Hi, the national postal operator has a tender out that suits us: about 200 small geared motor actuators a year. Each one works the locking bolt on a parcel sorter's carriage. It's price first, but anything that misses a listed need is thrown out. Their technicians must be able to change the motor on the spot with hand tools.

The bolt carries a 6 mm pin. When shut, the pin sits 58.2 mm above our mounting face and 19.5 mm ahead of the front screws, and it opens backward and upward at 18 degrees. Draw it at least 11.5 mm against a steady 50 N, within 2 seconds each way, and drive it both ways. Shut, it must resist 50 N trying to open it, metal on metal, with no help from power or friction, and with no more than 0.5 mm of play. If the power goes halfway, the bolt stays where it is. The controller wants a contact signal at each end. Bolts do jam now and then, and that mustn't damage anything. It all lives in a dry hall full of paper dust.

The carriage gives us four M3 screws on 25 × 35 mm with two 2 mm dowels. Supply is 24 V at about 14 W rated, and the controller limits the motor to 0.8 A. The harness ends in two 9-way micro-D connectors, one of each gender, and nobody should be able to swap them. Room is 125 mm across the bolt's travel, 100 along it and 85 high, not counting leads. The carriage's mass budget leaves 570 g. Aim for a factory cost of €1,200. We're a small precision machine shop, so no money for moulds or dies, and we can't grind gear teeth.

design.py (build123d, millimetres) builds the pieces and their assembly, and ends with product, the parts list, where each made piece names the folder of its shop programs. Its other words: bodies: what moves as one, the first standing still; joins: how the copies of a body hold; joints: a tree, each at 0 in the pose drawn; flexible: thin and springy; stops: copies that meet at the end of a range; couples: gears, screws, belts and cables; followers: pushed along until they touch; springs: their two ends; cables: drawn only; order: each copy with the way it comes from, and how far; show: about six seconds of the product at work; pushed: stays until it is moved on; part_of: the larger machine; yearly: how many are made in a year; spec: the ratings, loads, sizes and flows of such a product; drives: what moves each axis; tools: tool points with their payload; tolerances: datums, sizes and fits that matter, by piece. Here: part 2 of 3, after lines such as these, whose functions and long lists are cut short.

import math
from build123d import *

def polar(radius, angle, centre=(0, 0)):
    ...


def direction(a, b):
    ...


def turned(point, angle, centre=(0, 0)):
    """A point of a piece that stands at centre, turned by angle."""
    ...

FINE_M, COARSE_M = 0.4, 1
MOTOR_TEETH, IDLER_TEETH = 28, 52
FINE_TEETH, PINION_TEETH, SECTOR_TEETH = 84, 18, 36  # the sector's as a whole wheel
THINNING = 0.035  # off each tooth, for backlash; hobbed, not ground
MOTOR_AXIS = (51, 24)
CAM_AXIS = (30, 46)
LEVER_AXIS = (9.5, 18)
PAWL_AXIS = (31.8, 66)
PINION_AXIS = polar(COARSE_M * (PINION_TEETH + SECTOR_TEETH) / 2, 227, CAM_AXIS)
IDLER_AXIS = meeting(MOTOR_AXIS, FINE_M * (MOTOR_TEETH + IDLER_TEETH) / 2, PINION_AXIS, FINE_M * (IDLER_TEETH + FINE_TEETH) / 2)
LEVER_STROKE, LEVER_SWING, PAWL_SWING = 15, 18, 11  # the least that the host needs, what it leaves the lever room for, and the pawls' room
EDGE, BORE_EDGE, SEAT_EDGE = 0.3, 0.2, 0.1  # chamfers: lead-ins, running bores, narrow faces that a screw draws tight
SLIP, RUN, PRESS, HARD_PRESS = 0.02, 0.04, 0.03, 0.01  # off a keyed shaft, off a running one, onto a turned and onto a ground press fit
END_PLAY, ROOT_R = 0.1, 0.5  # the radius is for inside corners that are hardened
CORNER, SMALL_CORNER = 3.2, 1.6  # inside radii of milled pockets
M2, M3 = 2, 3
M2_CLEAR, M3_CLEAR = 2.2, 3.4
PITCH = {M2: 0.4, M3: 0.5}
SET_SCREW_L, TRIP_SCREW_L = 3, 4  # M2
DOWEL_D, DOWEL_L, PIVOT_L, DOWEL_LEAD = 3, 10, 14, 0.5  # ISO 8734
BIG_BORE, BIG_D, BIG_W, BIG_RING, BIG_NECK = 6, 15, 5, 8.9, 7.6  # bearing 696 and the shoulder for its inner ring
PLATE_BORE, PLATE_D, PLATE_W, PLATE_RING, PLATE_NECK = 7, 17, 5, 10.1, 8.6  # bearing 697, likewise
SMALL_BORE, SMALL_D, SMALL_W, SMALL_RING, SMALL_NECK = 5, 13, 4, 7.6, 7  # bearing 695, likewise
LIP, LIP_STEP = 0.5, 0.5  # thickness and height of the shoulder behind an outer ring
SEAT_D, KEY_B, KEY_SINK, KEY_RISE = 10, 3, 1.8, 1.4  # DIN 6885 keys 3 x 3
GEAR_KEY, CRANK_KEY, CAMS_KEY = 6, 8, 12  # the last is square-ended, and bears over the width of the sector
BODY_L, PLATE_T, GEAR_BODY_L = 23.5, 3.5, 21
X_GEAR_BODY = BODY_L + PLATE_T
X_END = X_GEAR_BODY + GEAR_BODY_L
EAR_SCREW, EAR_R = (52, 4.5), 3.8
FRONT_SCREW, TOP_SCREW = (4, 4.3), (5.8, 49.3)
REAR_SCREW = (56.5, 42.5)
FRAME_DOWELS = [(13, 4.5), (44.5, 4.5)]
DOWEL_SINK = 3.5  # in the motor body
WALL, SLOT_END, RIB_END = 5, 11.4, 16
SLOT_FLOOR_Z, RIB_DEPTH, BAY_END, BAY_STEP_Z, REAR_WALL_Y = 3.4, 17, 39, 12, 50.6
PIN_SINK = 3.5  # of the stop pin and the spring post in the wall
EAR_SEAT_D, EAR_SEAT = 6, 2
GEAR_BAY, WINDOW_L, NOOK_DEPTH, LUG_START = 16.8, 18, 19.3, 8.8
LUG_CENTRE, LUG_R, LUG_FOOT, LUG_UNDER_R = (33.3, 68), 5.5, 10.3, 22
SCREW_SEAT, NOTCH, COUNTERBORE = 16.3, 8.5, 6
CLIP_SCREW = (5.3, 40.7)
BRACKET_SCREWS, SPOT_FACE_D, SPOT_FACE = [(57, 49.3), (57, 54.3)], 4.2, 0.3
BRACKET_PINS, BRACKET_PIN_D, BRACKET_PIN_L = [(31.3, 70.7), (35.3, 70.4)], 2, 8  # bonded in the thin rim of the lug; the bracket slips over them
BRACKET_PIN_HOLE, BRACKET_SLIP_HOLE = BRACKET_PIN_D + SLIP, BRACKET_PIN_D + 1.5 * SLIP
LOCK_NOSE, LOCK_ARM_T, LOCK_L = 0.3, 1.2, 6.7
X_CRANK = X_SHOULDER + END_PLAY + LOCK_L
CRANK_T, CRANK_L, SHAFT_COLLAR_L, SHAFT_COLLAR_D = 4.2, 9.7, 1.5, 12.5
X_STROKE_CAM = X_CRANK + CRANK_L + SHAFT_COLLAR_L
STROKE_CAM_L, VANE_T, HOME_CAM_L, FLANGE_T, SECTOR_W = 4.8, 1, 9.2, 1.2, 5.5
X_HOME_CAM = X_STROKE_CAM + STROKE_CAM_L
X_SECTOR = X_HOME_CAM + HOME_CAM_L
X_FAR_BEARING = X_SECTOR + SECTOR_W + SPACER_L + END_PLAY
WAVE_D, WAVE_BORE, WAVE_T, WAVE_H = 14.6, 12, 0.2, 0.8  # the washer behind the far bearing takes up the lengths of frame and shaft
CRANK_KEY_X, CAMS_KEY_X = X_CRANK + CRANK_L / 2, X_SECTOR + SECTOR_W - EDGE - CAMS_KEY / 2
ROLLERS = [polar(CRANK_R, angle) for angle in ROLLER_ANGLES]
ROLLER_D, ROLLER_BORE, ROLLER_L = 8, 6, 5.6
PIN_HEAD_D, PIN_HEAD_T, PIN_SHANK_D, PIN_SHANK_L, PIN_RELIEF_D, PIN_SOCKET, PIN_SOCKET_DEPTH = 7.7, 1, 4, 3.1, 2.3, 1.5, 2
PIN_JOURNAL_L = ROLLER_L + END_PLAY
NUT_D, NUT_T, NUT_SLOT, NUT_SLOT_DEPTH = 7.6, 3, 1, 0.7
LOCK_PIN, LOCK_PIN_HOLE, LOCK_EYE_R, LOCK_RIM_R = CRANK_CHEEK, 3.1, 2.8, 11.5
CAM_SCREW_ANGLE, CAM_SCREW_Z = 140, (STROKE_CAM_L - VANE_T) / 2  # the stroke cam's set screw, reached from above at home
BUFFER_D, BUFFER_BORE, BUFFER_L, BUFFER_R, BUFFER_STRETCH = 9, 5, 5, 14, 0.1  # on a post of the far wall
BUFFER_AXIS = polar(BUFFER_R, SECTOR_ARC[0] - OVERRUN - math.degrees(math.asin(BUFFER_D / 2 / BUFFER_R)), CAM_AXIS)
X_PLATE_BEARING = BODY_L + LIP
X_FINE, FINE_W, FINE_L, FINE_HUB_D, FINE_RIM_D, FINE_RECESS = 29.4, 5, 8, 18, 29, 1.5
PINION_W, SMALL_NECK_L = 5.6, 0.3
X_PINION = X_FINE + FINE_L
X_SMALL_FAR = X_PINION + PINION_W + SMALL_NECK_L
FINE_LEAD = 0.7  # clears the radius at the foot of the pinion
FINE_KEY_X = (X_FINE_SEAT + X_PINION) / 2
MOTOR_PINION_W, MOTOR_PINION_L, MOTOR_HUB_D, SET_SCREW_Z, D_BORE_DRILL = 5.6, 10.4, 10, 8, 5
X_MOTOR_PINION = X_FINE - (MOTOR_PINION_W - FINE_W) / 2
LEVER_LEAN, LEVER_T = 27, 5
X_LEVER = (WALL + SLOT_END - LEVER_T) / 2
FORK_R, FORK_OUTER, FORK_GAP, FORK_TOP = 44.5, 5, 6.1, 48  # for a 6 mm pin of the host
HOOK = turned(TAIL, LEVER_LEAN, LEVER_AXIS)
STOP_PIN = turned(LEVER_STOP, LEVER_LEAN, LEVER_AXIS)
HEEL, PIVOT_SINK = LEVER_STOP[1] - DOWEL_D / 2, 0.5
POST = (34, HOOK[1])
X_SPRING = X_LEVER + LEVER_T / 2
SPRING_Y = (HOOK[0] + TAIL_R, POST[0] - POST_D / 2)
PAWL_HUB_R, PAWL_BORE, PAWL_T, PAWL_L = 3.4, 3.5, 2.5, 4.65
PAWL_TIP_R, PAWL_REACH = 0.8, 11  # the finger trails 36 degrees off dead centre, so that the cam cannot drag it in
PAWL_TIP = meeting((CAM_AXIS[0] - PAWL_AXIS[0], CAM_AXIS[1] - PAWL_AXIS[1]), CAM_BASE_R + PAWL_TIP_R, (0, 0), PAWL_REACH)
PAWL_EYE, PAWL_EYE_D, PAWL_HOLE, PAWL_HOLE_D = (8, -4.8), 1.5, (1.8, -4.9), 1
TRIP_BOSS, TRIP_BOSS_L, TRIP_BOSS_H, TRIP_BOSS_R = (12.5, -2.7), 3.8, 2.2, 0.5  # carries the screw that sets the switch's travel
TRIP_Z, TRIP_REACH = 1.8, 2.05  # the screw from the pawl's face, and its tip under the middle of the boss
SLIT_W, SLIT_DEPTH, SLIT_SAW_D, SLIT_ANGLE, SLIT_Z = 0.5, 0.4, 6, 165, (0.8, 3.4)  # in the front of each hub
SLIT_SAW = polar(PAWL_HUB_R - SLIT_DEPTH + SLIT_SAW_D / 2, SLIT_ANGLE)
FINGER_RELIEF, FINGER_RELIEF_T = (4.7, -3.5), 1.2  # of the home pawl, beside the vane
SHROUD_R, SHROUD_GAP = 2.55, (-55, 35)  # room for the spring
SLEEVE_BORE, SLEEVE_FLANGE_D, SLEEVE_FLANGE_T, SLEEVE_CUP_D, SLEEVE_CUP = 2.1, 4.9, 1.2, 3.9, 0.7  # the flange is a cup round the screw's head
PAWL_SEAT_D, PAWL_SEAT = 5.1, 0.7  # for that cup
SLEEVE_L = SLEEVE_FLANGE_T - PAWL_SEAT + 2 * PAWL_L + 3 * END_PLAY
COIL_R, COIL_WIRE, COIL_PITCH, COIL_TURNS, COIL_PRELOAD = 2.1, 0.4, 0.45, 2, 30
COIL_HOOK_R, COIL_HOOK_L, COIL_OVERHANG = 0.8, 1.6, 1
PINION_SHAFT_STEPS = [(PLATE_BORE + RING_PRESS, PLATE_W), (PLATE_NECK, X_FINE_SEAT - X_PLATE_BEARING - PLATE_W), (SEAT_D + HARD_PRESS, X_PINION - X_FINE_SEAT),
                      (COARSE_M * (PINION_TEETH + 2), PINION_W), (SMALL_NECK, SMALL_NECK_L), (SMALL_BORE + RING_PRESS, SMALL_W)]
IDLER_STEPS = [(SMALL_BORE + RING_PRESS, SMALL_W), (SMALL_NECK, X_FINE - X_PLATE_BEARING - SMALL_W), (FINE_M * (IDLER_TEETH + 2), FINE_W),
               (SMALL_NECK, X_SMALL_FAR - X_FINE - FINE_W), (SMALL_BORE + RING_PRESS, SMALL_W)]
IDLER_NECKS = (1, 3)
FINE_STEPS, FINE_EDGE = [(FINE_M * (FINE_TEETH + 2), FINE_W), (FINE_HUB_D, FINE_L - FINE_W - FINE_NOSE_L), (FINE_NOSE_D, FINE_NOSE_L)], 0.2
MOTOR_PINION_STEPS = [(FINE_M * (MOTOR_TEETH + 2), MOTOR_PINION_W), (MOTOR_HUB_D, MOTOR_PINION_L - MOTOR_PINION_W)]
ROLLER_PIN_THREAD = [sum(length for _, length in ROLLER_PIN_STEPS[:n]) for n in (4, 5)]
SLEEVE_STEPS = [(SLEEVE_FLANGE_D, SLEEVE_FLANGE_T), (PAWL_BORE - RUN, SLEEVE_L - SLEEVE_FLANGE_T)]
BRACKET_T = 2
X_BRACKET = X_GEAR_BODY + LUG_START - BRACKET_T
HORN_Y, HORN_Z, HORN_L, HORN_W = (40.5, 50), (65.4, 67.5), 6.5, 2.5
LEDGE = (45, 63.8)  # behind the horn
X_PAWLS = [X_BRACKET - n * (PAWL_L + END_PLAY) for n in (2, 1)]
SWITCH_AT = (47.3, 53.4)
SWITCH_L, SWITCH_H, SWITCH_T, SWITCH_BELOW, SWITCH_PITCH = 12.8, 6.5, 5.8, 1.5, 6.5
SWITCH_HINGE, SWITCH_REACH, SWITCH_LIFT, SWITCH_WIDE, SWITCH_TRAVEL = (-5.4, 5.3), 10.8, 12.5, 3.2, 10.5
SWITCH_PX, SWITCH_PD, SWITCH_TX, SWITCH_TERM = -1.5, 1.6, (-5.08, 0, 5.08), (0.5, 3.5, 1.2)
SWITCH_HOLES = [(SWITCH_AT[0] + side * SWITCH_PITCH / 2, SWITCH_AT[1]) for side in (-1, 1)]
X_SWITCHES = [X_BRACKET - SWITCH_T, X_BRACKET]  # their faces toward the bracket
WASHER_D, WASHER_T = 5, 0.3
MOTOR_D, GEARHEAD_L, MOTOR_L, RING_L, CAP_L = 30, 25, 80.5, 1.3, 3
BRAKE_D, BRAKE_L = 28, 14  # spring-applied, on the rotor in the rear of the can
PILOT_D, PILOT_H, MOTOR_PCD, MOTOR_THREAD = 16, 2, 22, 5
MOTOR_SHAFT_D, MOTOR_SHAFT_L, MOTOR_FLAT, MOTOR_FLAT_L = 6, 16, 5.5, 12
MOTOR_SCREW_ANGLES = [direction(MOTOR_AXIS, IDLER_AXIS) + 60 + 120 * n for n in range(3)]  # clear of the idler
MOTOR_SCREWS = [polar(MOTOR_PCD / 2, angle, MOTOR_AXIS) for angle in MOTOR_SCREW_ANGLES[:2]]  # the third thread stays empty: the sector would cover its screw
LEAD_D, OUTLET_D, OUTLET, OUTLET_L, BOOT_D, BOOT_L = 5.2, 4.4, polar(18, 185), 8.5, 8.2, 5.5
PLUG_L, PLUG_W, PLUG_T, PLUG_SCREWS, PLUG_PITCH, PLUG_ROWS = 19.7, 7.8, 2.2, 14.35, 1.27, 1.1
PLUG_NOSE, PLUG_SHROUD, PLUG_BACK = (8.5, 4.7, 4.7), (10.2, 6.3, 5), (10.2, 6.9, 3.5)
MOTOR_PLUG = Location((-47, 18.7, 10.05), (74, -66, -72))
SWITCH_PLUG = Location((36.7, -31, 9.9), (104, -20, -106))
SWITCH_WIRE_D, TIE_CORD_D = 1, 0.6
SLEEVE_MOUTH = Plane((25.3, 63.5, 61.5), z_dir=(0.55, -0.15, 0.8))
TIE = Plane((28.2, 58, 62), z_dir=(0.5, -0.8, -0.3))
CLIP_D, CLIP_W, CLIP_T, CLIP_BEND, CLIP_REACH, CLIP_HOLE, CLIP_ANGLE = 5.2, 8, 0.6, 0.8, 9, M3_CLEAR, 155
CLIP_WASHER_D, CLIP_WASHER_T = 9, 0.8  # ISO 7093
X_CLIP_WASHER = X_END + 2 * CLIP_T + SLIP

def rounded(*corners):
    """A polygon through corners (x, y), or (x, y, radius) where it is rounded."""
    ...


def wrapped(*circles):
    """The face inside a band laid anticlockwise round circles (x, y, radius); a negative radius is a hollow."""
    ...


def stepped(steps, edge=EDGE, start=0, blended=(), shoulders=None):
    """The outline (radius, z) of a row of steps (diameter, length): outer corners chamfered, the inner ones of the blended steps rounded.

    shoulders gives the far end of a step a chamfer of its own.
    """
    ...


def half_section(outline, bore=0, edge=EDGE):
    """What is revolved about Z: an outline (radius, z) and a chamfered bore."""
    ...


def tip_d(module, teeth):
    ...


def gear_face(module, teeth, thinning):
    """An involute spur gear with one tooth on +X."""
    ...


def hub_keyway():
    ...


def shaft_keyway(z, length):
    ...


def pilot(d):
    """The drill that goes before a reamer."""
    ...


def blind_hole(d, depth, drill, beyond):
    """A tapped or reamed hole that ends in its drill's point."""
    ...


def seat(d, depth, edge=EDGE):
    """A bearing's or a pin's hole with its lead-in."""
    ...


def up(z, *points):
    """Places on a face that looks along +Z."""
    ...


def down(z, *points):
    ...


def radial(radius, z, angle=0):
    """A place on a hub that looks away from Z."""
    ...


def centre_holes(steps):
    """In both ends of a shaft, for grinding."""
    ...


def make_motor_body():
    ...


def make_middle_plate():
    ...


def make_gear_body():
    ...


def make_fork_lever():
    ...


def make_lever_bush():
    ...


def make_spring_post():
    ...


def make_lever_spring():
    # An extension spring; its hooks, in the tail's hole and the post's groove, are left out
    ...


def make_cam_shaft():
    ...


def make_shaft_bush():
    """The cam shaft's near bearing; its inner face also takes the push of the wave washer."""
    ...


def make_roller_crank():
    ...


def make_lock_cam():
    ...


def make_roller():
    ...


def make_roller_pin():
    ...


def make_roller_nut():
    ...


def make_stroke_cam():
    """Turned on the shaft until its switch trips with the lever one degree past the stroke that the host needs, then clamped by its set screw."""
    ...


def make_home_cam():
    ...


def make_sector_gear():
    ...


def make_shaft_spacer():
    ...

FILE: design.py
# First and second gear stage


def make_pinion_shaft():
    with BuildPart() as shaft:
        revolve(half_section(stepped(PINION_SHAFT_STEPS, blended=[2])), Axis.Z)
        with BuildSketch(Plane.XY.offset(X_PINION - X_PLATE_BEARING)):
            Circle(tip_d(COARSE_M, PINION_TEETH))
            add(gear_face(COARSE_M, PINION_TEETH, THINNING), mode=Mode.SUBTRACT)
        extrude(amount=PINION_W, mode=Mode.SUBTRACT)
        extrude(shaft_keyway(FINE_KEY_X - X_PLATE_BEARING, GEAR_KEY), amount=KEY_B, mode=Mode.SUBTRACT)
        centre_holes(PINION_SHAFT_STEPS)
    return shaft.part


def make_fine_gear():
    with BuildPart() as gear:
        revolve(half_section(stepped(FINE_STEPS, FINE_EDGE, blended=[1])), Axis.Z)
        with BuildSketch():
            Circle(tip_d(FINE_M, FINE_TEETH))
            add(gear_face(FINE_M, FINE_TEETH, THINNING), mode=Mode.SUBTRACT)
        extrude(amount=FINE_W, mode=Mode.SUBTRACT)
        with BuildSketch(Plane.XZ):
            add(rounded((FINE_HUB_D / 2, 0), (FINE_RIM_D / 2, 0), (FINE_RIM_D / 2, FINE_RECESS, ROOT_R), (FINE_HUB_D / 2, FINE_RECESS, ROOT_R)))
        revolve(axis=Axis.Z, mode=Mode.SUBTRACT)
        with up(FINE_L, (0, 0)):
            CounterSinkHole(SEAT_D / 2, SEAT_D / 2 + FINE_LEAD, FINE_L, 90)
        extrude(hub_keyway(), amount=FINE_L, mode=Mode.SUBTRACT)
    return gear.part


def make_idler_gear():
    with BuildPart() as idler:
        revolve(half_section(stepped(IDLER_STEPS, blended=IDLER_NECKS)), Axis.Z)
        with BuildSketch(Plane.XY.offset(X_FINE - X_PLATE_BEARING)):
            Circle(tip_d(FINE_M, IDLER_TEETH))
            add(gear_face(FINE_M, IDLER_TEETH, THINNING), mode=Mode.SUBTRACT)
        extrude(amount=FINE_W, mode=Mode.SUBTRACT)
        centre_holes(IDLER_STEPS)
    return idler.part


def d_bore():
    """In the pinion's hub: it takes the torque from the flat of the motor's shaft."""
    with BuildSketch() as face:
        Circle(MOTOR_SHAFT_D / 2)
        with Locations((MOTOR_FLAT + SLIP, 0)):
            Rectangle(MOTOR_SHAFT_D, MOTOR_SHAFT_D, mode=Mode.SUBTRACT)
    return face.sketch


def make_motor_pinion():
    with BuildPart() as pinion:
        revolve(half_section(stepped(MOTOR_PINION_STEPS), D_BORE_DRILL, (MOTOR_SHAFT_D - D_BORE_DRILL) / 2 + EDGE), Axis.Z)
        with down(0, (0, 0)):  # round under the teeth, which it centres
            blind_hole(MOTOR_SHAFT_D, MOTOR_PINION_W, pilot(MOTOR_SHAFT_D), 0)
        with BuildSketch(Plane.XY.offset(MOTOR_PINION_W)):
            add(d_bore())
        extrude(amount=MOTOR_PINION_L, mode=Mode.SUBTRACT)
        with BuildSketch():
            Circle(tip_d(FINE_M, MOTOR_TEETH))
            add(gear_face(FINE_M, MOTOR_TEETH, THINNING), mode=Mode.SUBTRACT)
        extrude(amount=MOTOR_PINION_W, mode=Mode.SUBTRACT)
        with radial(MOTOR_HUB_D / 2, SET_SCREW_Z):
            Hole(M2 / 2, MOTOR_HUB_D / 2)
    return pinion.part


# Pawls and their bracket


def trip_boss():
    """Its corners, anticlockwise from the lower front one."""
    return [(TRIP_BOSS[0] + u * (TRIP_BOSS_L / 2 - TRIP_BOSS_R), TRIP_BOSS[1] + v * (TRIP_BOSS_H / 2 - TRIP_BOSS_R), TRIP_BOSS_R) for u, v in ((-1, -1), (1, -1), (1, 1), (-1, 1))]


def finger_relief():
    rear, top = FINGER_RELIEF
    return rounded((-PAWL_REACH, top), (-PAWL_REACH, top - PAWL_REACH), (rear, top - PAWL_REACH), (rear, top, SMALL_CORNER))


def pawl(wide_finger, slit_z):
    tip, root, knee = (*PAWL_TIP, PAWL_TIP_R), (-3.6, -2.3, 1), (0, 0, PAWL_HUB_R)
    low, high = TRIP_BOSS[1] - TRIP_BOSS_H / 2, TRIP_BOSS[1] + TRIP_BOSS_H / 2
    with BuildPart() as part:
        extrude(wrapped(knee, root, tip, (4.7, -6.6, -SMALL_CORNER), (*PAWL_EYE, 2), (11.6, low - SMALL_CORNER, -SMALL_CORNER), *trip_boss()[1:3], (7.9, high + 5, -5)), amount=PAWL_T)
        with BuildSketch(Plane.XY.offset(PAWL_T)):  # the hub goes on as a shroud round the spring
            Circle(PAWL_HUB_R)
            if wide_finger:
                add(wrapped(knee, root, tip))
            Circle(SHROUD_R, mode=Mode.SUBTRACT)
            Polygon((0, 0), *[polar(3 * PAWL_HUB_R, angle) for angle in SHROUD_GAP], align=None, mode=Mode.SUBTRACT)
            add(wrapped(*trip_boss()))
        extrude(amount=PAWL_L - PAWL_T)
        for place, d in (((0, 0), PAWL_BORE), (PAWL_EYE, PAWL_EYE_D)):
            with up(PAWL_T, place):
                Hole(d / 2, PAWL_T)
        with Locations(Location((*TRIP_BOSS, TRIP_Z), (90, 0, 0))):
            Cylinder(M2 / 2, TRIP_BOSS_H, mode=Mode.SUBTRACT)
        with up(slit_z + SLIT_W, SLIT_SAW):
            Hole(SLIT_SAW_D / 2, SLIT_W)
    return part.part


def make_stroke_pawl():
    with BuildPart() as part:
        add(pawl(False, SLIT_Z[0]))
        with down(0, (0, 0)):
            Hole(PAWL_SEAT_D / 2, PAWL_SEAT)
        with up(PAWL_T, PAWL_HOLE):
            Hole(PAWL_HOLE_D / 2, PAWL_T)
    return part.part


def make_home_pawl():
    with BuildPart() as part:
        add(pawl(True, SLIT_Z[1]))
        extrude(finger_relief(), amount=FINGER_RELIEF_T, mode=Mode.SUBTRACT)
    return part.part


def make_pawl_sleeve():
    with BuildPart() as sleeve:
        revolve(half_section(stepped(SLEEVE_STEPS, SEAT_EDGE), SLEEVE_BORE, 0), Axis.Z)
        with down(0, (0, 0)):
            Hole(SLEEVE_CUP_D / 2, SLEEVE_CUP)
    return sleeve.part


# The torsion spring's legs cross: one bears up in the pawl's eye, the other down on the horn.
COIL_EYE = (PAWL_EYE[0], PAWL_EYE[1] + (PAWL_EYE_D - COIL_WIRE) / 2)
COIL_REST = (HORN_Y[0] - PAWL_AXIS[0], HORN_Z[1] - PAWL_AXIS[1])
COIL_START = direction((0, 0), COIL_EYE) + math.degrees(math.acos(COIL_R / math.hypot(*COIL_EYE)))
COIL_END = direction((0, 0), COIL_REST) - math.degrees(math.acos((COIL_R + COIL_WIRE / 2) / math.hypot(*COIL_REST)))
COIL_WRAP = (COIL_END - COIL_START) % 360 + 360 * COIL_TURNS
COIL_H = COIL_PITCH * COIL_WRAP / 360
COIL_EYE_LEG = math.dist(COIL_EYE, polar(COIL_R, COIL_START))
COIL_REST_LEG = math.sqrt(math.hypot(*COIL_REST) ** 2 - (COIL_R + COIL_WIRE / 2) ** 2) + COIL_OVERHANG
COIL_TIPS = [(*COIL_EYE, -COIL_HOOK_L - COIL_HOOK_R), (*polar(COIL_REST_LEG, COIL_END + 90, polar(COIL_R, COIL_END)), COIL_H)]
COIL_Z = PAWL_T + COIL_WIRE / 2 + END_PLAY


def make_pawl_spring():
    bend_end = (*polar(COIL_HOOK_R, COIL_START + 90, COIL_EYE), 0)
    with BuildPart() as spring:
        with BuildLine() as wire:
            shank = Line(COIL_TIPS[0], (*COIL_EYE, -COIL_HOOK_R))
            TangentArc(shank @ 1, bend_end, tangent=(0, 0, 1))
            Line(bend_end, (*polar(COIL_R, COIL_START), 0))
            add(Helix(COIL_PITCH, COIL_H, COIL_R, mode=Mode.PRIVATE).rotate(Axis.Z, COIL_START))
            Line((*polar(COIL_R, COIL_END), COIL_H), COIL_TIPS[1])
        with BuildSketch(Plane(COIL_TIPS[0])):
            Circle(COIL_WIRE / 2)
        sweep(path=wire.wire())
    return spring.part


def make_switch_bracket():
    """Drawn about the pawls' pivot, from the face that the switches lie on."""
    def own(y, z, *radius):
        return (y - PAWL_AXIS[0], z - PAWL_AXIS[1], *radius)

    with BuildPart() as bracket:
        extrude(wrapped(own(*LUG_CENTRE, LUG_R), own(28.3, 64, 2), own(37, 56, -4), own(43.5, 53, 2.5), own(*BRACKET_SCREWS[0], 2), own(*BRACKET_SCREWS[1], 3),
                        own(LEDGE[0] + 5, LEDGE[1] - 1, -5), own(*LEDGE, 0), own(HORN_Y[0] + HORN_W, LEDGE[1], 0), own(HORN_Y[0] + HORN_W, HORN_Z[1], 0),
                        own(HORN_Y[0], HORN_Z[1] + SMALL_CORNER, -SMALL_CORNER)), amount=BRACKET_T)
        # the horn carries the springs' legs and the switch wires
        with BuildSketch(Plane((0, HORN_Z[0] - PAWL_AXIS[1], 0), (0, 0, 1), (0, 1, 0))):
            front, rear = (y - PAWL_AXIS[0] for y in HORN_Y)
            add(rounded((0, front), (0, front + HORN_W), (HORN_W - HORN_L, front + HORN_W, SMALL_CORNER), (HORN_W - HORN_L, rear), (-HORN_L, rear), (-HORN_L, front)))
        extrude(amount=HORN_Z[1] - HORN_Z[0])
        with down(0, (0, 0), *[own(*hole) for hole in BRACKET_SCREWS + SWITCH_HOLES]):
            Hole(M2 / 2, BRACKET_T)
        with up(BRACKET_T, *[own(*pin) for pin in BRACKET_PINS]):
            seat(BRACKET_SLIP_HOLE, BRACKET_T)
    return bracket.part


# Bought parts


def washer(d, bore, thickness):
    with BuildPart() as part:
        revolve(half_section([(d / 2, 0), (d / 2, thickness)], bore, 0), Axis.Z)
    return part.part


def make_switch_washer():
    return washer(WASHER_D, M2_CLEAR, WASHER_T)


def make_clip_washer():
    return washer(CLIP_WASHER_D, 3.2, CLIP_WASHER_T)


def make_buffer():
    return washer(BUFFER_D, BUFFER_BORE - BUFFER_STRETCH, BUFFER_L)


def make_wave_washer():
    """Three waves, at their working height."""
    wave = (WAVE_H - WAVE_T) / 2
    rims = [Edge.make_spline([(*polar(d / 2, angle), wave * (1 + math.cos(math.radians(3 * angle)))) for angle in range(0, 360, 10)], periodic=True) for d in (WAVE_BORE, WAVE_D)]
    with BuildPart() as part:
        extrude(Face.make_surface_from_curves(*rims), amount=WAVE_T, dir=(0, 0, 1))
    return part.part


def inner_ring(bore, shoulder, width):
    with BuildPart() as part:
        revolve(half_section([(shoulder / 2, 0), (shoulder / 2, width)], bore, 0.2), Axis.Z)
    return part.part


def outer_ring(shoulder, outside, width):
    """With its two shields, each held by a snap ring."""
    with BuildPart() as part:
        revolve(half_section(stepped([(outside, width)], 0.2), shoulder + 0.2, 0), Axis.Z)
        for face in (down(0, (0, 0)), up(width, (0, 0))):
            with face:
                Hole(outside / 2 - 1, 0.2)
                Hole(outside / 2 - 1.7, 0.5)
    return part.part


def dowel(d, length):
    with BuildPart() as pin:
        revolve(half_section([(d / 2 - 0.15, 0), (d / 2, DOWEL_LEAD), (d / 2, length - 0.2), (d / 2 - 0.2, length)]), Axis.Z)
    return pin.part


def parallel_key(length, outline=SlotOverall):
    with BuildPart() as key:
        with BuildSketch():
            outline(length, KEY_B)
        extrude(amount=KEY_B)
        chamfer(key.faces().sort_by(Axis.Z)[0].edges() + key.faces().sort_by(Axis.Z)[-1].edges(), 0.2)
    return key.part


def shank(d, length):
    return [(d / 2 - 0.12 * d, -length), (d / 2, 0.12 * d - length)]


def socket_screw(d, length, head, flats, depth):
    """head: its outline (radius, z) from the bearing face up."""
    with BuildPart() as screw:
        revolve(half_section([*shank(d, length), *head]), Axis.Z)
        with BuildSketch(Plane.XY.offset(head[-1][1])):
            RegularPolygon(flats / 2, 6, major_radius=False)
        extrude(amount=-depth, mode=Mode.SUBTRACT)
    return screw.part


def cap_screw(d, length, head_d, flats):
    return socket_screw(d, length, [(d / 2, 0), (head_d / 2, 0), (head_d / 2, 0.9 * d), (head_d / 2 - 0.08 * d, d)], flats, 0.55 * d)


def button_screw(length):
    return socket_screw(M3, length, [(M3 / 2, 0), (2.85, 0), (2.85, 0.25), (2.6, 0.66), (2, 1.25), (1.25, 1.65)], 2, 1.1)


def headless_screw(length):
    return socket_screw(M2, length, [(M2 / 2, 0)], 0.9, 0.8)


def pan_screw(length):
    with BuildPart() as screw:
        revolve(half_section([*shank(M3, length), (M3 / 2, 0), (2.8, 0), (2.8, 1), (2.4, 1.8), (1.6, 2.4)]), Axis.Z)
        with BuildSketch(Plane.XY.offset(2.4)):
            Rectangle(3, 0.75)
            Rectangle(0.75, 3)
        extrude(amount=-0.9, mode=Mode.SUBTRACT)
    return screw.part


def make_ear_screw():
    return pan_screw(30)


def make_clip_screw():
    return pan_screw(5)


def make_pawl_screw():
    with BuildPart() as screw:
        revolve(half_section([*shank(M2, 12), (M2 / 2, 0), (1.9, 0), (1.9, 1.1), (1.7, 1.3)]), Axis.Z)
        with up(1.3, (0, 0)):
            Box(0.6, 4, 1.2, mode=Mode.SUBTRACT)
    return screw.part


def make_gearhead():
    with BuildPart() as head:
        revolve(half_section(stepped([(MOTOR_D, GEARHEAD_L), (PILOT_D - SLIP, PILOT_H)], start=-GEARHEAD_L)), Axis.Z)
        with up(0, *[polar(MOTOR_PCD / 2, angle) for angle in MOTOR_SCREW_ANGLES]):
            Hole(M3 / 2, MOTOR_THREAD)
        with up(PILOT_H, (0, 0)):
            Hole(MOTOR_SHAFT_D / 2 + 0.05, PILOT_H + MOTOR_THREAD + END_PLAY)
    return head.part


def motor_section(start, length, edge):
    with BuildPart() as part:
        revolve(half_section(stepped([(MOTOR_D, length)], edge, start)), Axis.Z)
    return part.part


def make_motor_can():
    with BuildPart() as can:
        add(motor_section(CAP_L + RING_L - MOTOR_L, MOTOR_L - GEARHEAD_L - CAP_L - RING_L, 0))
        with down(CAP_L + RING_L - MOTOR_L, (0, 0)):
            Hole(BRAKE_D / 2, BRAKE_L)
    return can.part


def make_motor_brake():
    with BuildPart() as brake:
        revolve(half_section(stepped([(BRAKE_D - SLIP, BRAKE_L)], start=CAP_L + RING_L - MOTOR_L)), Axis.Z)
    return brake.part


def make_motor_end_shield():
    return motor_section(CAP_L - MOTOR_L, RING_L, 0)


def make_encoder_cap():
    """With the elbow that turns the lead along the can."""
    with BuildPart() as cap:
        add(motor_section(-MOTOR_L, CAP_L, 0))
        fillet(cap.edges().sort_by(Axis.Z)[0], 0.5)
        with BuildSketch(Plane.XY.offset(1.2 - MOTOR_L)):
            add(wrapped((*OUTLET, OUTLET_D / 2), (OUTLET[0] / 2, OUTLET[1] / 2, OUTLET_D / 2)))
        extrude(amount=CAP_L - 1.2)
        with BuildSketch(Plane.XY.offset(CAP_L - MOTOR_L)):
            with Locations(OUTLET):
                Circle(OUTLET_D / 2)
        extrude(amount=OUTLET_L - CAP_L)
    return cap.part


def make_lead_boot():
    with BuildPart() as boot:
        with Locations((*OUTLET, OUTLET_L - MOTOR_L)):
            Cone(BOOT_D / 2, LEAD_D / 2 + 0.3, BOOT_L, align=(Align.CENTER, Align.CENTER, Align.MIN))
        with up(OUTLET_L + BOOT_L - MOTOR_L, OUTLET):
            Hole(LEAD_D / 2, 2)
        Cylinder(MOTOR_D / 2, 2 * MOTOR_L, mode=Mode.SUBTRACT)
    return boot.part


def make_motor_shaft():
    with BuildPart() as shaft:
        revolve(half_section(stepped([(MOTOR_SHAFT_D - SLIP, MOTOR_SHAFT_L + MOTOR_THREAD)], start=-MOTOR_THREAD)), Axis.Z)
        with Locations((MOTOR_FLAT, 0, MOTOR_SHAFT_L - MOTOR_FLAT_L / 2)):
            Box(MOTOR_SHAFT_D, MOTOR_SHAFT_D, MOTOR_FLAT_L, mode=Mode.SUBTRACT)
    return shaft.part


def make_switch_case():
    top = SWITCH_H - SWITCH_BELOW
    with BuildPart() as case:
        with Locations((0, top - SWITCH_H / 2, SWITCH_T / 2)):
            Box(SWITCH_L, SWITCH_H, SWITCH_T)
        chamfer(case.edges().filter_by(Axis.Z), 0.4)
        with up(SWITCH_T, (-SWITCH_PITCH / 2, 0), (SWITCH_PITCH / 2, 0)):
            Hole(M2 / 2 + 0.05, SWITCH_T)
        with Locations((SWITCH_PX, top - 1.4, SWITCH_T / 2)):
            Box(SWITCH_PD + 0.9, 2.8, SWITCH_PD + 0.1, mode=Mode.SUBTRACT)  # the plunger's guide
        with Locations((*SWITCH_HINGE, SWITCH_T / 2)):
            Cylinder(0.65, SWITCH_WIDE + 0.2, mode=Mode.SUBTRACT)  # groove for the lever's hinge
    return case.part


def make_switch_lever():
    top = (SWITCH_PX - SWITCH_HINGE[0]) * math.tan(math.radians(SWITCH_LIFT)) + SWITCH_HINGE[1] - 0.1
    foot = SWITCH_H - SWITCH_BELOW - 1
    with BuildPart() as lever:
        with Locations(Location((*SWITCH_HINGE, SWITCH_T / 2), (0, 0, SWITCH_LIFT))):
            Cylinder(0.6, SWITCH_WIDE)  # rolled end, the hinge
            with Locations((SWITCH_REACH / 2, 0, 0)):
                Box(SWITCH_REACH, 0.3, SWITCH_WIDE)
        with Locations(Location((SWITCH_PX, (top + foot) / 2, SWITCH_T / 2), (90, 0, 0))):
            Cylinder(SWITCH_PD / 2, top - foot)  # the plunger, which follows the lever
    return lever.part


def make_switch_terminals():
    with BuildPart() as tabs:
        with Locations(*[(x, -SWITCH_BELOW - SWITCH_TERM[1] / 2, SWITCH_T / 2) for x in SWITCH_TX]):
            Box(*SWITCH_TERM)
    return tabs.part


def d_face(length, width):
    lean, r = width * math.tan(math.radians(10)), width / 3
    return rounded((lean - length / 2, -width / 2, r), (length / 2 - lean, -width / 2, r), (length / 2, width / 2, r), (-length / 2, width / 2, r))


PLUG_CONTACTS = [((n - 4) * PLUG_PITCH / 2, PLUG_ROWS / 2 * (-1) ** n) for n in range(9)]
PLUG_EARS = [(side * PLUG_SCREWS / 2, 0) for side in (-1, 1)]


def plug_shell(nose, wall):
    """Flange, potted back and D-shaped nose; the flange's face lies on z = 0."""
    with BuildPart() as shell:
        with BuildSketch():
            RectangleRounded(PLUG_L, PLUG_W, 1.5)
        extrude(amount=-PLUG_T)
        with BuildSketch(Plane.XY.offset(-PLUG_T)):
            RectangleRounded(*PLUG_BACK[:2], 2.5)
        extrude(amount=-PLUG_BACK[2])
        extrude(d_face(*nose[:2]), amount=nose[2])
        extrude(d_face(nose[0] - 2 * wall, nose[1] - 2 * wall), amount=nose[2], mode=Mode.SUBTRACT)
        with up(0, *PLUG_EARS):
            Hole(1.15, PLUG_T)
    return shell.part


def make_motor_plug_shell():
    return plug_shell(PLUG_NOSE, 0.4)


def make_motor_plug_insert():
    with BuildPart() as insert:
        extrude(d_face(PLUG_NOSE[0] - 0.8, PLUG_NOSE[1] - 0.8), amount=PLUG_NOSE[2])
        with up(PLUG_NOSE[2], *PLUG_CONTACTS):
            Hole(0.48, PLUG_NOSE[2] - 1)
    return insert.part


def make_jack_screw():
    with BuildPart() as screw:
        revolve(half_section(stepped([(3.2, 2), (2.3, PLUG_T), (3.4, 0.4), (2.1, 2.2)], 0.2, -PLUG_T - 2)), Axis.Z)
    return screw.part


def make_switch_plug_shell():
    return plug_shell(PLUG_SHROUD, 0.5)


def make_switch_plug_insert():
    with BuildPart() as insert:
        extrude(d_face(PLUG_SHROUD[0] - 1, PLUG_SHROUD[1] - 1), amount=1)
    return insert.part


def make_switch_plug_contacts():
    with BuildPart() as pins:
        with up(1, *PLUG_CONTACTS):
            Cylinder(0.35, PLUG_SHROUD[2] - 1.8, align=(Align.CENTER, Align.CENTER, Align.MIN))
    return pins.part


def make_lead_clip():
    """The screw's hole is the origin; the lead runs along Y."""
    r, bend = (CLIP_D + CLIP_T) / 2, CLIP_BEND + CLIP_T / 2
    height, leg = r + CLIP_T / 2, 1.5 * CLIP_T + SLIP
    fall = math.degrees(math.asin((height - leg - bend) / (r + bend)))
    knee = (r + bend) * math.cos(math.radians(fall)) - CLIP_REACH
    with BuildPart() as band:
        with BuildLine(Plane.XZ) as path:
            Line((CLIP_W / 2, CLIP_T / 2), (-CLIP_REACH, CLIP_T / 2))
            CenterArc((-CLIP_REACH, height), r, -90, -270 - fall)
            CenterArc((knee, leg + bend), bend, 180 - fall, 90 + fall)
            Line((knee, leg), (CLIP_W / 2, leg))
        with BuildSketch(Plane((CLIP_W / 2, 0, CLIP_T / 2), (0, 1, 0), (-1, 0, 0))):
            Rectangle(CLIP_W, CLIP_T)
        sweep(path=path.line)
        Cylinder(CLIP_HOLE / 2, CLIP_W, mode=Mode.SUBTRACT)
        fillet(band.edges().filter_by(Axis.Z).group_by(Axis.X)[-1], 0.45 * CLIP_W)
    return band.part


# Places


def at(x, axis=(0, 0), turn=0):
    """A piece's Z along +x."""
    return Location(Plane((x, *axis), (0, 1, 0), (1, 0, 0))) * Rot(0, 0, turn)


def back(x, axis):
    """A piece's Z along -x."""
    return at(x, axis) * Rot(0, 180, 0)


def key_at(x, axis, turn=0):
    return at(x, axis, turn) * Location(Plane((SEAT_D / 2 - KEY_SINK, 0, 0), (0, 0, 1), (1, 0, 0)))


def set_screw_at(x, axis, turn, tip_radius):
    return at(x, axis, turn) * Location((tip_radius + SET_SCREW_L, 0, 0), (0, 90, 0))


def meshed(axis, teeth, turn, other_axis, other_teeth):
    """How far the other gear is turned, for its teeth to lie in this one's gaps."""
    line = direction(axis, other_axis)
    return line + 180 + 180 / other_teeth - (turn - line) * teeth / other_teeth


PINION_TURN = meshed(CAM_AXIS, SECTOR_TEETH, 0, PINION_AXIS, PINION_TEETH)
IDLER_TURN = meshed(PINION_AXIS, FINE_TEETH, PINION_TURN, IDLER_AXIS, IDLER_TEETH)
MOTOR_TURN = 90 + meshed(IDLER_AXIS, IDLER_TEETH, IDLER_TURN, MOTOR_AXIS, MOTOR_TEETH) % (360 / MOTOR_TEETH)
ROLLER_AXES = [turned(roller, 0, CAM_AXIS) for roller in ROLLERS]
X_ROLLER_PIN = X_CRANK - PIN_JOURNAL_L - PIN_HEAD_T

if __name__ == "__main__":
    big_inner, big_outer = inner_ring(BIG_BORE, BIG_RING, BIG_W), outer_ring(BIG_RING, BIG_D, BIG_W)

    small_inner, small_outer = inner_ring(SMALL_BORE, SMALL_RING, SMALL_W), outer_ring(SMALL_RING, SMALL_D, SMALL_W)
    small_places = [at(X_SMALL_FAR, PINION_AXIS), at(X_PLATE_BEARING, IDLER_AXIS), at(X_SMALL_FAR, IDLER_AXIS)]
    switch_places = [back(x, SWITCH_AT) for x in X_SWITCHES]
    motor = at(BODY_L, MOTOR_AXIS)
    roller, roller_pin, roller_nut, pawl_spring = make_roller(), make_roller_pin(), make_roller_nut(), make_pawl_spring()
    pin, long_pin, bracket_pin = dowel(DOWEL_D, DOWEL_L), dowel(DOWEL_D, PIVOT_L), dowel(BRACKET_PIN_D, BRACKET_PIN_L)
    frame_screw, small_screw, motor_screw = cap_screw(M3, 25, 5.5, 2.5), cap_screw(M2, 14, 3.8, 1.5), button_screw(8)
    switch_washer, set_screw, jack_screw = make_switch_washer(), headless_screw(SET_SCREW_L), make_jack_screw()
    trip_screw = headless_screw(TRIP_SCREW_L)
    switch_case, switch_lever, switch_terminals = make_switch_case(), make_switch_lever(), make_switch_terminals()
    x_washer = X_BRACKET - 2 * SWITCH_T - WASHER_T

    assembly = Compound(children=[
        at(0) * make_motor_body(),  # Motor body-1
        at(BODY_L) * make_middle_plate(),  # Middle plate-1
        at(X_GEAR_BODY) * make_gear_body(),  # Gear body-1
        *[at(BODY_L - DOWEL_SINK, place) * pin for place in FRAME_DOWELS],  # Frame dowel
        *[at(X_GEAR_BODY + SCREW_SEAT, place) * frame_screw for place in (FRONT_SCREW, REAR_SCREW)],  # Frame screw
        at(X_END, TOP_SCREW) * button_screw(25),  # Top screw-1
        back(EAR_SEAT, EAR_SCREW) * make_ear_screw(),  # Ear screw-1
        motor * make_gearhead(),  # Gearhead-1
        motor * make_motor_can(),  # Motor can-1
        motor * make_motor_brake(),  # Motor brake-1
        motor * make_motor_end_shield(),  # Motor end shield-1
        motor * make_encoder_cap(),  # Encoder cap-1
        motor * make_lead_boot(),  # Lead boot-1
        at(BODY_L, MOTOR_AXIS, MOTOR_TURN) * make_motor_shaft(),  # Motor shaft-1
        *[at(X_GEAR_BODY, place) * motor_screw for place in MOTOR_SCREWS],  # Motor screw
        at(X_MOTOR_PINION, MOTOR_AXIS, MOTOR_TURN) * make_motor_pinion(),  # Motor pinion-1
        set_screw_at(X_MOTOR_PINION + SET_SCREW_Z, MOTOR_AXIS, MOTOR_TURN, MOTOR_FLAT - MOTOR_SHAFT_D / 2) * set_screw,  # Set screw-1
        at(X_PLATE_BEARING, IDLER_AXIS, IDLER_TURN) * make_idler_gear(),  # Idler gear-1
        at(X_PLATE_BEARING, PINION_AXIS, PINION_TURN) * make_pinion_shaft(),  # Pinion shaft-1
        at(X_FINE, PINION_AXIS, PINION_TURN) * make_fine_gear(),  # Fine gear-1
        key_at(FINE_KEY_X, PINION_AXIS, PINION_TURN) * parallel_key(GEAR_KEY),  # Gear key-1
        at(X_PLATE_BEARING, PINION_AXIS) * inner_ring(PLATE_BORE, PLATE_RING, PLATE_W),  # Plate bearing inner ring-1
        at(X_PLATE_BEARING, PINION_AXIS) * outer_ring(PLATE_RING, PLATE_D, PLATE_W),  # Plate bearing outer ring-1
        *[place * small_inner for place in small_places],  # Small bearing inner ring
        *[place * small_outer for place in small_places],  # Small bearing outer ring
        at(LIP, CAM_AXIS) * make_cam_shaft(),  # Cam shaft-1
        at(LIP, CAM_AXIS) * make_shaft_bush(),  # Shaft bush-1
        at(X_FAR_BEARING, CAM_AXIS) * big_inner,  # Main bearing inner ring-1
        at(X_FAR_BEARING, CAM_AXIS) * big_outer,  # Main bearing outer ring-1
        at(X_FAR_BEARING + BIG_W, CAM_AXIS) * make_wave_washer(),  # Wave washer-1
        key_at(CRANK_KEY_X, CAM_AXIS) * parallel_key(CRANK_KEY),  # Crank key-1
        key_at(CAMS_KEY_X, CAM_AXIS) * parallel_key(CAMS_KEY, Rectangle),  # Cam key-1
        at(X_CRANK - LOCK_L, CAM_AXIS) * make_lock_cam(),  # Lock cam-1
        at(X_CRANK, CAM_AXIS) * make_roller_crank(),  # Roller crank-1
        back(X_CRANK - LOCK_ARM_T + DOWEL_L, turned(LOCK_PIN, 0, CAM_AXIS)) * pin,  # Lock cam pin-1
        *[at(X_ROLLER_PIN, axis) * roller_pin for axis in ROLLER_AXES],  # Roller pin
        *[at(X_CRANK - ROLLER_L - END_PLAY / 2, axis) * roller for axis in ROLLER_AXES],  # Roller
        *[at(X_CRANK + CRANK_T, axis) * roller_nut for axis in ROLLER_AXES],  # Roller nut
        at(X_STROKE_CAM, CAM_AXIS) * make_stroke_cam(),  # Stroke cam-1
        set_screw_at(X_STROKE_CAM + CAM_SCREW_Z, CAM_AXIS, CAM_SCREW_ANGLE, (SEAT_D - SLIP) / 2) * set_screw,  # Set screw-2
        at(X_HOME_CAM, CAM_AXIS) * make_home_cam(),  # Home cam-1
        at(X_SECTOR, CAM_AXIS) * make_sector_gear(),  # Sector gear-1
        at(X_SECTOR + SECTOR_W, CAM_AXIS) * make_shaft_spacer(),  # Shaft spacer-1
        at(X_GEAR_BODY + GEAR_BAY - BUFFER_L, BUFFER_AXIS) * make_buffer(),  # Buffer-1
        at(X_LEVER, LEVER_AXIS, LEVER_LEAN) * make_fork_lever(),  # Fork lever-1
        at(WALL + END_PLAY, LEVER_AXIS) * make_lever_bush(),  # Lever bush-1
        back(PIVOT_SINK + PIVOT_L, LEVER_AXIS) * long_pin,  # Lever pivot-1
        at(WALL - PIN_SINK, STOP_PIN) * long_pin,  # Lever stop pin-1
        at(WALL - PIN_SINK, POST) * make_spring_post(),  # Spring post-1
        Location((X_SPRING, SPRING_Y[0], HOOK[1]), (-90, 0, 0)) * make_lever_spring(),  # Lever spring-1
        at(X_BRACKET, PAWL_AXIS) * make_switch_bracket(),  # Switch bracket-1
        *[at(X_BRACKET, place) * bracket_pin for place in BRACKET_PINS],  # Bracket pin
        *[at(X_END - SPOT_FACE, place) * small_screw for place in BRACKET_SCREWS],  # Small screw
        *[back(x_washer, hole) * small_screw for hole in SWITCH_HOLES],  # Small screw
        *[at(x_washer, hole) * switch_washer for hole in SWITCH_HOLES],  # Switch washer
        *[place * switch_case for place in switch_places],  # Limit switch case
        *[place * switch_lever for place in switch_places],  # Limit switch lever
        *[place * switch_terminals for place in switch_places],  # Limit switch terminals
        at(X_PAWLS[0], PAWL_AXIS) * make_stroke_pawl(),  # Stroke pawl-1
        at(X_PAWLS[1], PAWL_AXIS) * make_home_pawl(),  # Home pawl-1
        *[Pos(x + TRIP_Z, *turned((TRIP_BOSS[0], TRIP_BOSS[1] - TRIP_REACH + TRIP_SCREW_L), 0, PAWL_AXIS)) * trip_screw for x in X_PAWLS],  # Trip screw
        *[at(x + COIL_Z, PAWL_AXIS) * pawl_spring for x in X_PAWLS],  # Pawl spring
        at(X_BRACKET - SLEEVE_L, PAWL_AXIS) * make_pawl_sleeve(),  # Pawl sleeve-1
        back(X_BRACKET - SLEEVE_L + SLEEVE_CUP, PAWL_AXIS) * make_pawl_screw(),  # Pawl screw-1
        at(X_END, CLIP_SCREW, CLIP_ANGLE) * make_lead_clip(),  # Lead clip-1
        at(X_CLIP_WASHER, CLIP_SCREW) * make_clip_washer(),  # Clip washer-1
        at(X_CLIP_WASHER + CLIP_WASHER_T, CLIP_SCREW) * make_clip_screw(),  # Clip screw-1
        MOTOR_PLUG * make_motor_plug_shell(),  # Motor plug shell-1
        MOTOR_PLUG * make_motor_plug_insert(),  # Motor plug insert-1
        *[MOTOR_PLUG * Pos(ear) * jack_screw for ear in PLUG_EARS],  # Jack screw
        SWITCH_PLUG * make_switch_plug_shell(),  # Switch plug shell-1
        SWITCH_PLUG * make_switch_plug_insert(),  # Switch plug insert-1
        SWITCH_PLUG * make_switch_plug_contacts(),  # Switch plug contacts-1
    ])


# Wiring


def lead(d, finish, points, first, last):
    """A cable through points, leaving and arriving in the given directions."""
    ways = [first, *[tuple((Vector(b) - Vector(p)).normalized() + (Vector(p) - Vector(a)).normalized()) for a, p, b in zip(points, points[1:], points[2:])], last]
    return {"d": d, "finish": finish, "through": [["frame", list(point), list(Vector(way).normalized())] for point, way in zip(points, ways)]}


def plug_back(place):
    return tuple((place * Pos(0, 0, -PLUG_T - PLUG_BACK[2])).position), Plane(place).z_dir


def motor_lead():
    end, way = plug_back(MOTOR_PLUG)
    start = (BODY_L - MOTOR_L + OUTLET_L + BOOT_L - 2, *turned(OUTLET, 0, MOTOR_AXIS))
    return lead(LEAD_D, "dark grey rubber", [start, (-31, 33.5, 28.5), (-20, 41.5, 39.3), (-11, 52, 42.3), (2, 66.5, 41), (12, 72.5, 29), (12, 70.5, 13), (1, 60, 4), (-21, 40.5, 6.8), end], (1, 0, 0), way + Vector(0, -0.3, 0))


def switch_lead():
    end, way = plug_back(SWITCH_PLUG)
    x_clip = X_END + CLIP_T + CLIP_D / 2
    loop = polar(-CLIP_REACH, CLIP_ANGLE, CLIP_SCREW)
    in_clip = [(x_clip, *polar(side * CLIP_W / 2, CLIP_ANGLE + 90, loop)) for side in (-1, 1)]
    return lead(LEAD_D, "black rubber", [tuple(SLEEVE_MOUTH.origin), (20, 65, 52), (21.5, 70, 38.5), (35, 73, 33), (49, 69, 38), (54.5, 54, 45), (54.3, 32, 46.5), (53.8, 19.5, 46.5), *in_clip, (51.6, 4, 20.5), (48.5, -9, 15.5), end], -SLEEVE_MOUTH.z_dir, way)


def switch_wire(switch, terminal, finish):
    """From the sleeve down behind a switch and forward to one of its terminals."""
    x = X_SWITCHES[switch] - SWITCH_T / 2
    y, z = SWITCH_AT[0] - SWITCH_TX[terminal], SWITCH_AT[1] - SWITCH_BELOW - SWITCH_TERM[1] + 1
    lane = x + (0, -1, 1)[terminal] * (SWITCH_TERM[2] + SWITCH_WIRE_D) / 2
    strand = polar(1.1, 60 * (3 * switch + terminal))
    bundle = [tuple(place.from_local_coords(strand)) for place in (SLEEVE_MOUTH, TIE)]
    points = [*bundle, (29.5 + 2 * switch + terminal / 2, 55.3 + terminal / 2, 58), ((lane + 30.5) / 2, 55.6, z + 3), (lane, 52.8, z)]
    return lead(SWITCH_WIRE_D, finish, points + [(lane, y, z)] * bool(terminal), SLEEVE_MOUTH.z_dir, (0, -1, 0))


def lacing_tie():
    loop = [tuple(TIE.from_local_coords(polar(2.2, angle))) for angle in range(0, 361, 60)]
    return lead(TIE_CORD_D, "grey cord", loop, TIE.y_dir, TIE.y_dir)


def made(name, material, finish, **more):
    return {name: {"folder": name.lower().replace(" ", "_"), "material": material, "finish": finish, **more}}


def thread(male, size, start, end):
    return {"male": male, "d": size, "pitch": PITCH[size], "from": list(start), "to": list(end)}


def hinge(name, on, x, place, **more):
    return {"name": name, "type": "hinge", "on": on, "moves": name, "at": [x, *place], "axis": [1, 0, 0], **more}


def put(way, travel, *copies):
    return {"put": list(copies), "from": way, "travel": travel}


def fit(at, d, size, position=0.03):
    return {"at": list(at), "d": d, "size": size, "position": position, "ra": 0.8}


def seats(split_face, bores, floors, *others):
    """Bores (x, y, z, d) and floors (x, y, z) of a part of the frame, placed from its split face and the two dowels."""
    into = 1 if split_face == 0 else -1
    return {"general": "ISO 2768-fH", "datums": [[CAM_AXIS[0], SLOT_FLOOR_Z / 2, split_face], *[[*dowel, split_face + into] for dowel in FRAME_DOWELS]],
            "features": [*[fit(bore[:3], bore[3], "H7") for bore in bores], *[{"at": list(floor), "place": 0.03} for floor in floors], *others]}


def lip(axis, d, z):
    return (*polar((d - LIP_STEP) / 2, 0, axis), z)


def journals(steps):
    """A shaft's two bearing seats, k5 about the size drawn, and the length between their shoulders."""
    (first_d, first_l), (last_d, last_l), length = steps[0], steps[-1], sum(length for _, length in steps)
    return {"general": "ISO 2768-fH", "datums": [[first_d / 2 + EDGE, 0, first_l], [first_d / 2, 0, first_l / 2]],
            "features": [*[fit((d / 2, 0, z), d, [-0.002, 0.003], 0.01) for d, z in ((first_d, first_l / 2), (last_d, length - last_l / 2))],
                         {"at": [last_d / 2 + EDGE, 0, length - last_l], "place": 0.05}]}


def bearing(size, n):
    return [f"{size} bearing inner ring-{n}", f"{size} bearing outer ring-{n}"]


def switch(n):
    return [f"Limit switch {part}-{n}" for part in ("case", "lever", "terminals")]


NEAR, FAR, ABOVE, REAR = [-1, 0, 0], [1, 0, 0], [0, 0, 1], [0, 1, 0]
FRAME_METAL, NICKEL = "aluminium 7075-T6", "#d3cdb4 nickel"
GEARMOTOR = "planetary gear motor 30 mm, 24 V, 90 rpm, 0.6 N m, with encoder and power-off brake that holds 1 N m at the shaft"
LIMIT_SWITCH = "subminiature microswitch with lever, 13 x 6, 3 A, PCB"
MOTOR_CONNECTOR, SWITCH_CONNECTOR = "micro-D plug, 9 ways, 3 A, with jack screws", "micro-D receptacle, 9 ways, 3 A"
HARD_PIN = {"bought": "hardened dowel pin 3 m6 x 10, steel, ISO 8734", "material": "hardened steel, 60 HRC", "finish": "ground steel", "grams": 0.55}
LONG_PIN = {**HARD_PIN, "bought": "hardened dowel pin 3 m6 x 14, steel, ISO 8734", "grams": 0.78}
FORK = turned((0, FORK_R), LEVER_LEAN, LEVER_AXIS)
BOLT_SLOPE = LEVER_LEAN - LEVER_SWING / 2  # the host guides its bolt square to the lever at mid-stroke; its pin then slides 0.6 in the fork

product = {
    "name": "Geared cam and lever actuator",
    "yearly": 200,
    "part_of": "host machine whose bolt the fork moves",
    # Screws, set screws and roller nuts go in with medium thread lock, and dowel pins and the lock cam with retaining compound; the trip screws keep their
    # setting by their patch. Teeth, cams, rollers and pivots are greased.
    "pieces": {
        **made("Motor body", FRAME_METAL, NICKEL),
        **made("Middle plate", FRAME_METAL, "aluminium"),
        **made("Gear body", FRAME_METAL, NICKEL),
        **made("Fork lever", "stainless steel 420", "stainless steel"),
        **made("Lever bush", "phosphor bronze", "bronze"),
        **made("Shaft bush", "phosphor bronze", "bronze"),
        **made("Spring post", "stainless steel 303", "stainless steel"),
        **made("Lever spring", "stainless steel 304", "stainless steel"),
        **made("Cam shaft", "stainless steel 420", "steel"),
        **made("Roller crank", "stainless steel 420", "stainless steel"),
        **made("Lock cam", "case-hardening steel 16MnCr5", "bright steel"),
        **made("Roller", "stainless steel 420", "stainless steel"),
        **made("Roller pin", "stainless steel 420", "stainless steel", threads=[thread(True, M3, (0, 0, ROLLER_PIN_THREAD[0]), (0, 0, ROLLER_PIN_THREAD[1]))]),
        **made("Roller nut", "stainless steel 303", "stainless steel", threads=[thread(False, M3, (0, 0, 0), (0, 0, NUT_T))]),
        **made("Stroke cam", "alloy steel 42CrMo4", "blackened steel"),
        **made("Home cam", "alloy steel 42CrMo4", "blackened steel"),
        **made("Sector gear", "case-hardening steel 16MnCr5", "steel"),
        **made("Shaft spacer", "stainless steel 303", "stainless steel"),
        **made("Pinion shaft", "case-hardening steel 16MnCr5", "steel"),
        **made("Fine gear", "stainless steel 420", "steel"),
        **made("Idler gear", "stainless steel 420", "steel"),
        **made("Motor pinion", "case-hardening steel 16MnCr5", "steel"),
        **made("Stroke pawl", "phosphor bronze", "#8c7360 bronze"),
        **made("Home pawl", "phosphor bronze", "#8c7360 bronze"),
        **made("Pawl sleeve", "stainless steel 303", "stainless steel"),
        **made("Pawl spring", "spring steel", "steel", flexible=True),
        **made("Switch bracket", "phosphor bronze", "#bfa47e bronze"),
        "Frame dowel": HARD_PIN,
        "Buffer": {"bought": "polyurethane buffer bush 5 x 9 x 5, 90 Shore A", "material": "rubber", "finish": "black rubber", "grams": 0.26},
        "Wave washer": {"bought": "wave spring washer for a 15 mm bearing seat, 14.6 x 12 x 0.2, free 1.4, 15 N at 0.8", "material": "spring steel", "finish": "bright steel", "grams": 0.09, "flexible": True},
        "Lock cam pin": HARD_PIN,
        "Lever pivot": LONG_PIN,
        "Lever stop pin": LONG_PIN,
        "Bracket pin": {**HARD_PIN, "bought": "hardened dowel pin 2 m6 x 8, steel, ISO 8734", "grams": 0.2},
        "Frame screw": {"bought": "ISO4762 M3x25", "finish": "stainless steel"},
        "Top screw": {"bought": "ISO7380 M3x25", "finish": "stainless steel"},
        "Ear screw": {"bought": "ISO7045 M3x30", "finish": "stainless steel"},
        "Motor screw": {"bought": "ISO7380 M3x8", "finish": "stainless steel"},
        "Set screw": {"bought": "ISO4026 M2x3"},
        "Trip screw": {"bought": "socket set screw M2 x 4 with nylon locking patch, flat point", "material": "stainless steel 304", "finish": "stainless steel", "grams": 0.07,
                       "threads": [thread(True, M2, (0, 0, 0), (0, 0, -TRIP_SCREW_L))]},
        "Small screw": {"bought": "ISO4762 M2x14", "finish": "stainless steel"},
        "Switch washer": {"bought": "ISO7089 M2"},
        "Pawl screw": {"bought": "slotted cheese head screw M2 x 12, ISO 1207", "material": "stainless steel 304", "finish": "stainless steel", "grams": 0.4,
                       "threads": [thread(True, M2, (0, 0, 0), (0, 0, -12))]},
        "Clip screw": {"bought": "ISO7045 M3x5", "finish": "stainless steel"},
        "Clip washer": {"bought": "large washer M3, 3.2 x 9 x 0.8, ISO 7093", "material": "stainless steel 304", "finish": "stainless steel", "grams": 0.35},
        **{name: {"bought": f"parallel key DIN6885 {form} 3 x 3 x {length}, steel C45", "material": "steel C45", "finish": "bright steel", "grams": grams}
           for name, form, length, grams in (("Gear key", "A", GEAR_KEY, 0.4), ("Crank key", "A", CRANK_KEY, 0.5), ("Cam key", "B", CAMS_KEY, 0.85))},
        **{f"{name} bearing {ring} ring": {"bought": f"BEARING {size}"} for name, size in (("Main", 696), ("Small", 695)) for ring in ("inner", "outer")},
        **{f"Plate bearing {ring} ring": {"bought": "shielded ball bearing 697, 7 x 17 x 5", "material": "bearing steel 100Cr6", "finish": "steel", "grams": grams}
           for ring, grams in (("inner", 1.5), ("outer", 3.7))},
        "Gearhead": {"bought": GEARMOTOR, "material": "steel", "finish": "blackened steel", "grams": 80,
                     "threads": [thread(False, M3, (*polar(MOTOR_PCD / 2, angle), 0), (*polar(MOTOR_PCD / 2, angle), -MOTOR_THREAD)) for angle in MOTOR_SCREW_ANGLES]},
        "Motor can": {"bought": GEARMOTOR, "material": "steel", "finish": "blackened steel", "grams": 100},
        "Motor brake": {"bought": GEARMOTOR, "material": "steel", "finish": "blackened steel", "grams": 35},
        "Motor end shield": {"bought": GEARMOTOR, "material": "aluminium", "finish": "aluminium", "grams": 3},
        "Encoder cap": {"bought": GEARMOTOR, "material": "pbt", "finish": "#4a4a4f plastic", "grams": 4},
        "Lead boot": {"bought": GEARMOTOR, "material": "rubber", "finish": "dark grey rubber", "grams": 0.3},
        "Motor shaft": {"bought": GEARMOTOR, "material": "steel C45", "finish": "steel", "grams": 5},
        "Limit switch case": {"bought": LIMIT_SWITCH, "material": "pbt", "finish": "black plastic", "grams": 0.45},
        "Limit switch lever": {"bought": LIMIT_SWITCH, "material": "stainless steel 301", "finish": "stainless steel", "grams": 0.1},
        "Limit switch terminals": {"bought": LIMIT_SWITCH, "material": "brass", "finish": "silver-plated", "grams": 0.07},
        "Lead clip": {"bought": "stainless P-clip 5 mm, 8 wide, M3", "material": "stainless steel 304", "finish": "stainless steel", "grams": 1.2, "flexible": True},
        "Motor plug shell": {"bought": MOTOR_CONNECTOR, "material": "aluminium", "finish": NICKEL, "grams": 1.5},
        "Motor plug insert": {"bought": MOTOR_CONNECTOR, "material": "pbt", "finish": "#55555a plastic", "grams": 0.3},
        "Jack screw": {"bought": MOTOR_CONNECTOR, "material": "stainless steel 304", "finish": "stainless steel", "grams": 0.2},
        "Switch plug shell": {"bought": SWITCH_CONNECTOR, "material": "aluminium", "finish": NICKEL, "grams": 1.6},
        "Switch plug insert": {"bought": SWITCH_CONNECTOR, "material": "pbt", "finish": "black plastic", "grams": 0.1},
        "Switch plug contacts": {"bought": SWITCH_CONNECTOR, "material": "brass", "finish": "gold", "grams": 0.1},
    },
    "bodies": {
        "frame": [],
        "cam shaft": ["Cam shaft-1", "Main bearing inner ring-1", "Crank key-1", "Cam key-1", "Lock cam-1", "Lock cam pin-1", "Roller crank-1",
                      "Roller pin-1", "Roller pin-2", "Roller nut-1", "Roller nut-2", "Stroke cam-1", "Set screw-2", "Home cam-1", "Sector gear-1", "Shaft spacer-1"],
        "pinion shaft": ["Pinion shaft-1", "Fine gear-1", "Gear key-1", "Plate bearing inner ring-1", "Small bearing inner ring-1"],
        "idler": ["Idler gear-1", "Small bearing inner ring-2", "Small bearing inner ring-3"],
        "motor shaft": ["Motor shaft-1", "Motor pinion-1", "Set screw-1"],
        "trailing roller": ["Roller-1"],
        "leading roller": ["Roller-2"],
        "lever": ["Fork lever-1", "Lever bush-1"],
        "stroke pawl": ["Stroke pawl-1", "Trip screw-1"],
        "home pawl": ["Home pawl-1", "Trip screw-2"],
        "stroke switch": ["Limit switch lever-1"],
        "home switch": ["Limit switch lever-2"],
    },
    "joins": [
        *[[pin, "Motor body-1", "press"] for pin in ("Frame dowel-1", "Frame dowel-2", "Lever pivot-1", "Lever stop pin-1", "Spring post-1")],
        *[[pin, "Gear body-1", "glue"] for pin in ("Bracket pin-1", "Bracket pin-2")],  # retaining compound
        ["Buffer-1", "Gear body-1", "press"],
        ["Lever bush-1", "Fork lever-1", "press"],
        ["Shaft bush-1", "Motor body-1", "press"],
        ["Lock cam pin-1", "Roller crank-1", "press"],
        ["Lock cam-1", "Cam shaft-1", "glue"],  # retaining compound
        ["Fine gear-1", "Pinion shaft-1", "press"],
        ["Main bearing inner ring-1", "Cam shaft-1", "press"],
        ["Plate bearing inner ring-1", "Pinion shaft-1", "press"],
        *[[f"Small bearing inner ring-{n}", shaft, "press"] for n, shaft in ((1, "Pinion shaft-1"), (2, "Idler gear-1"), (3, "Idler gear-1"))],
    ],
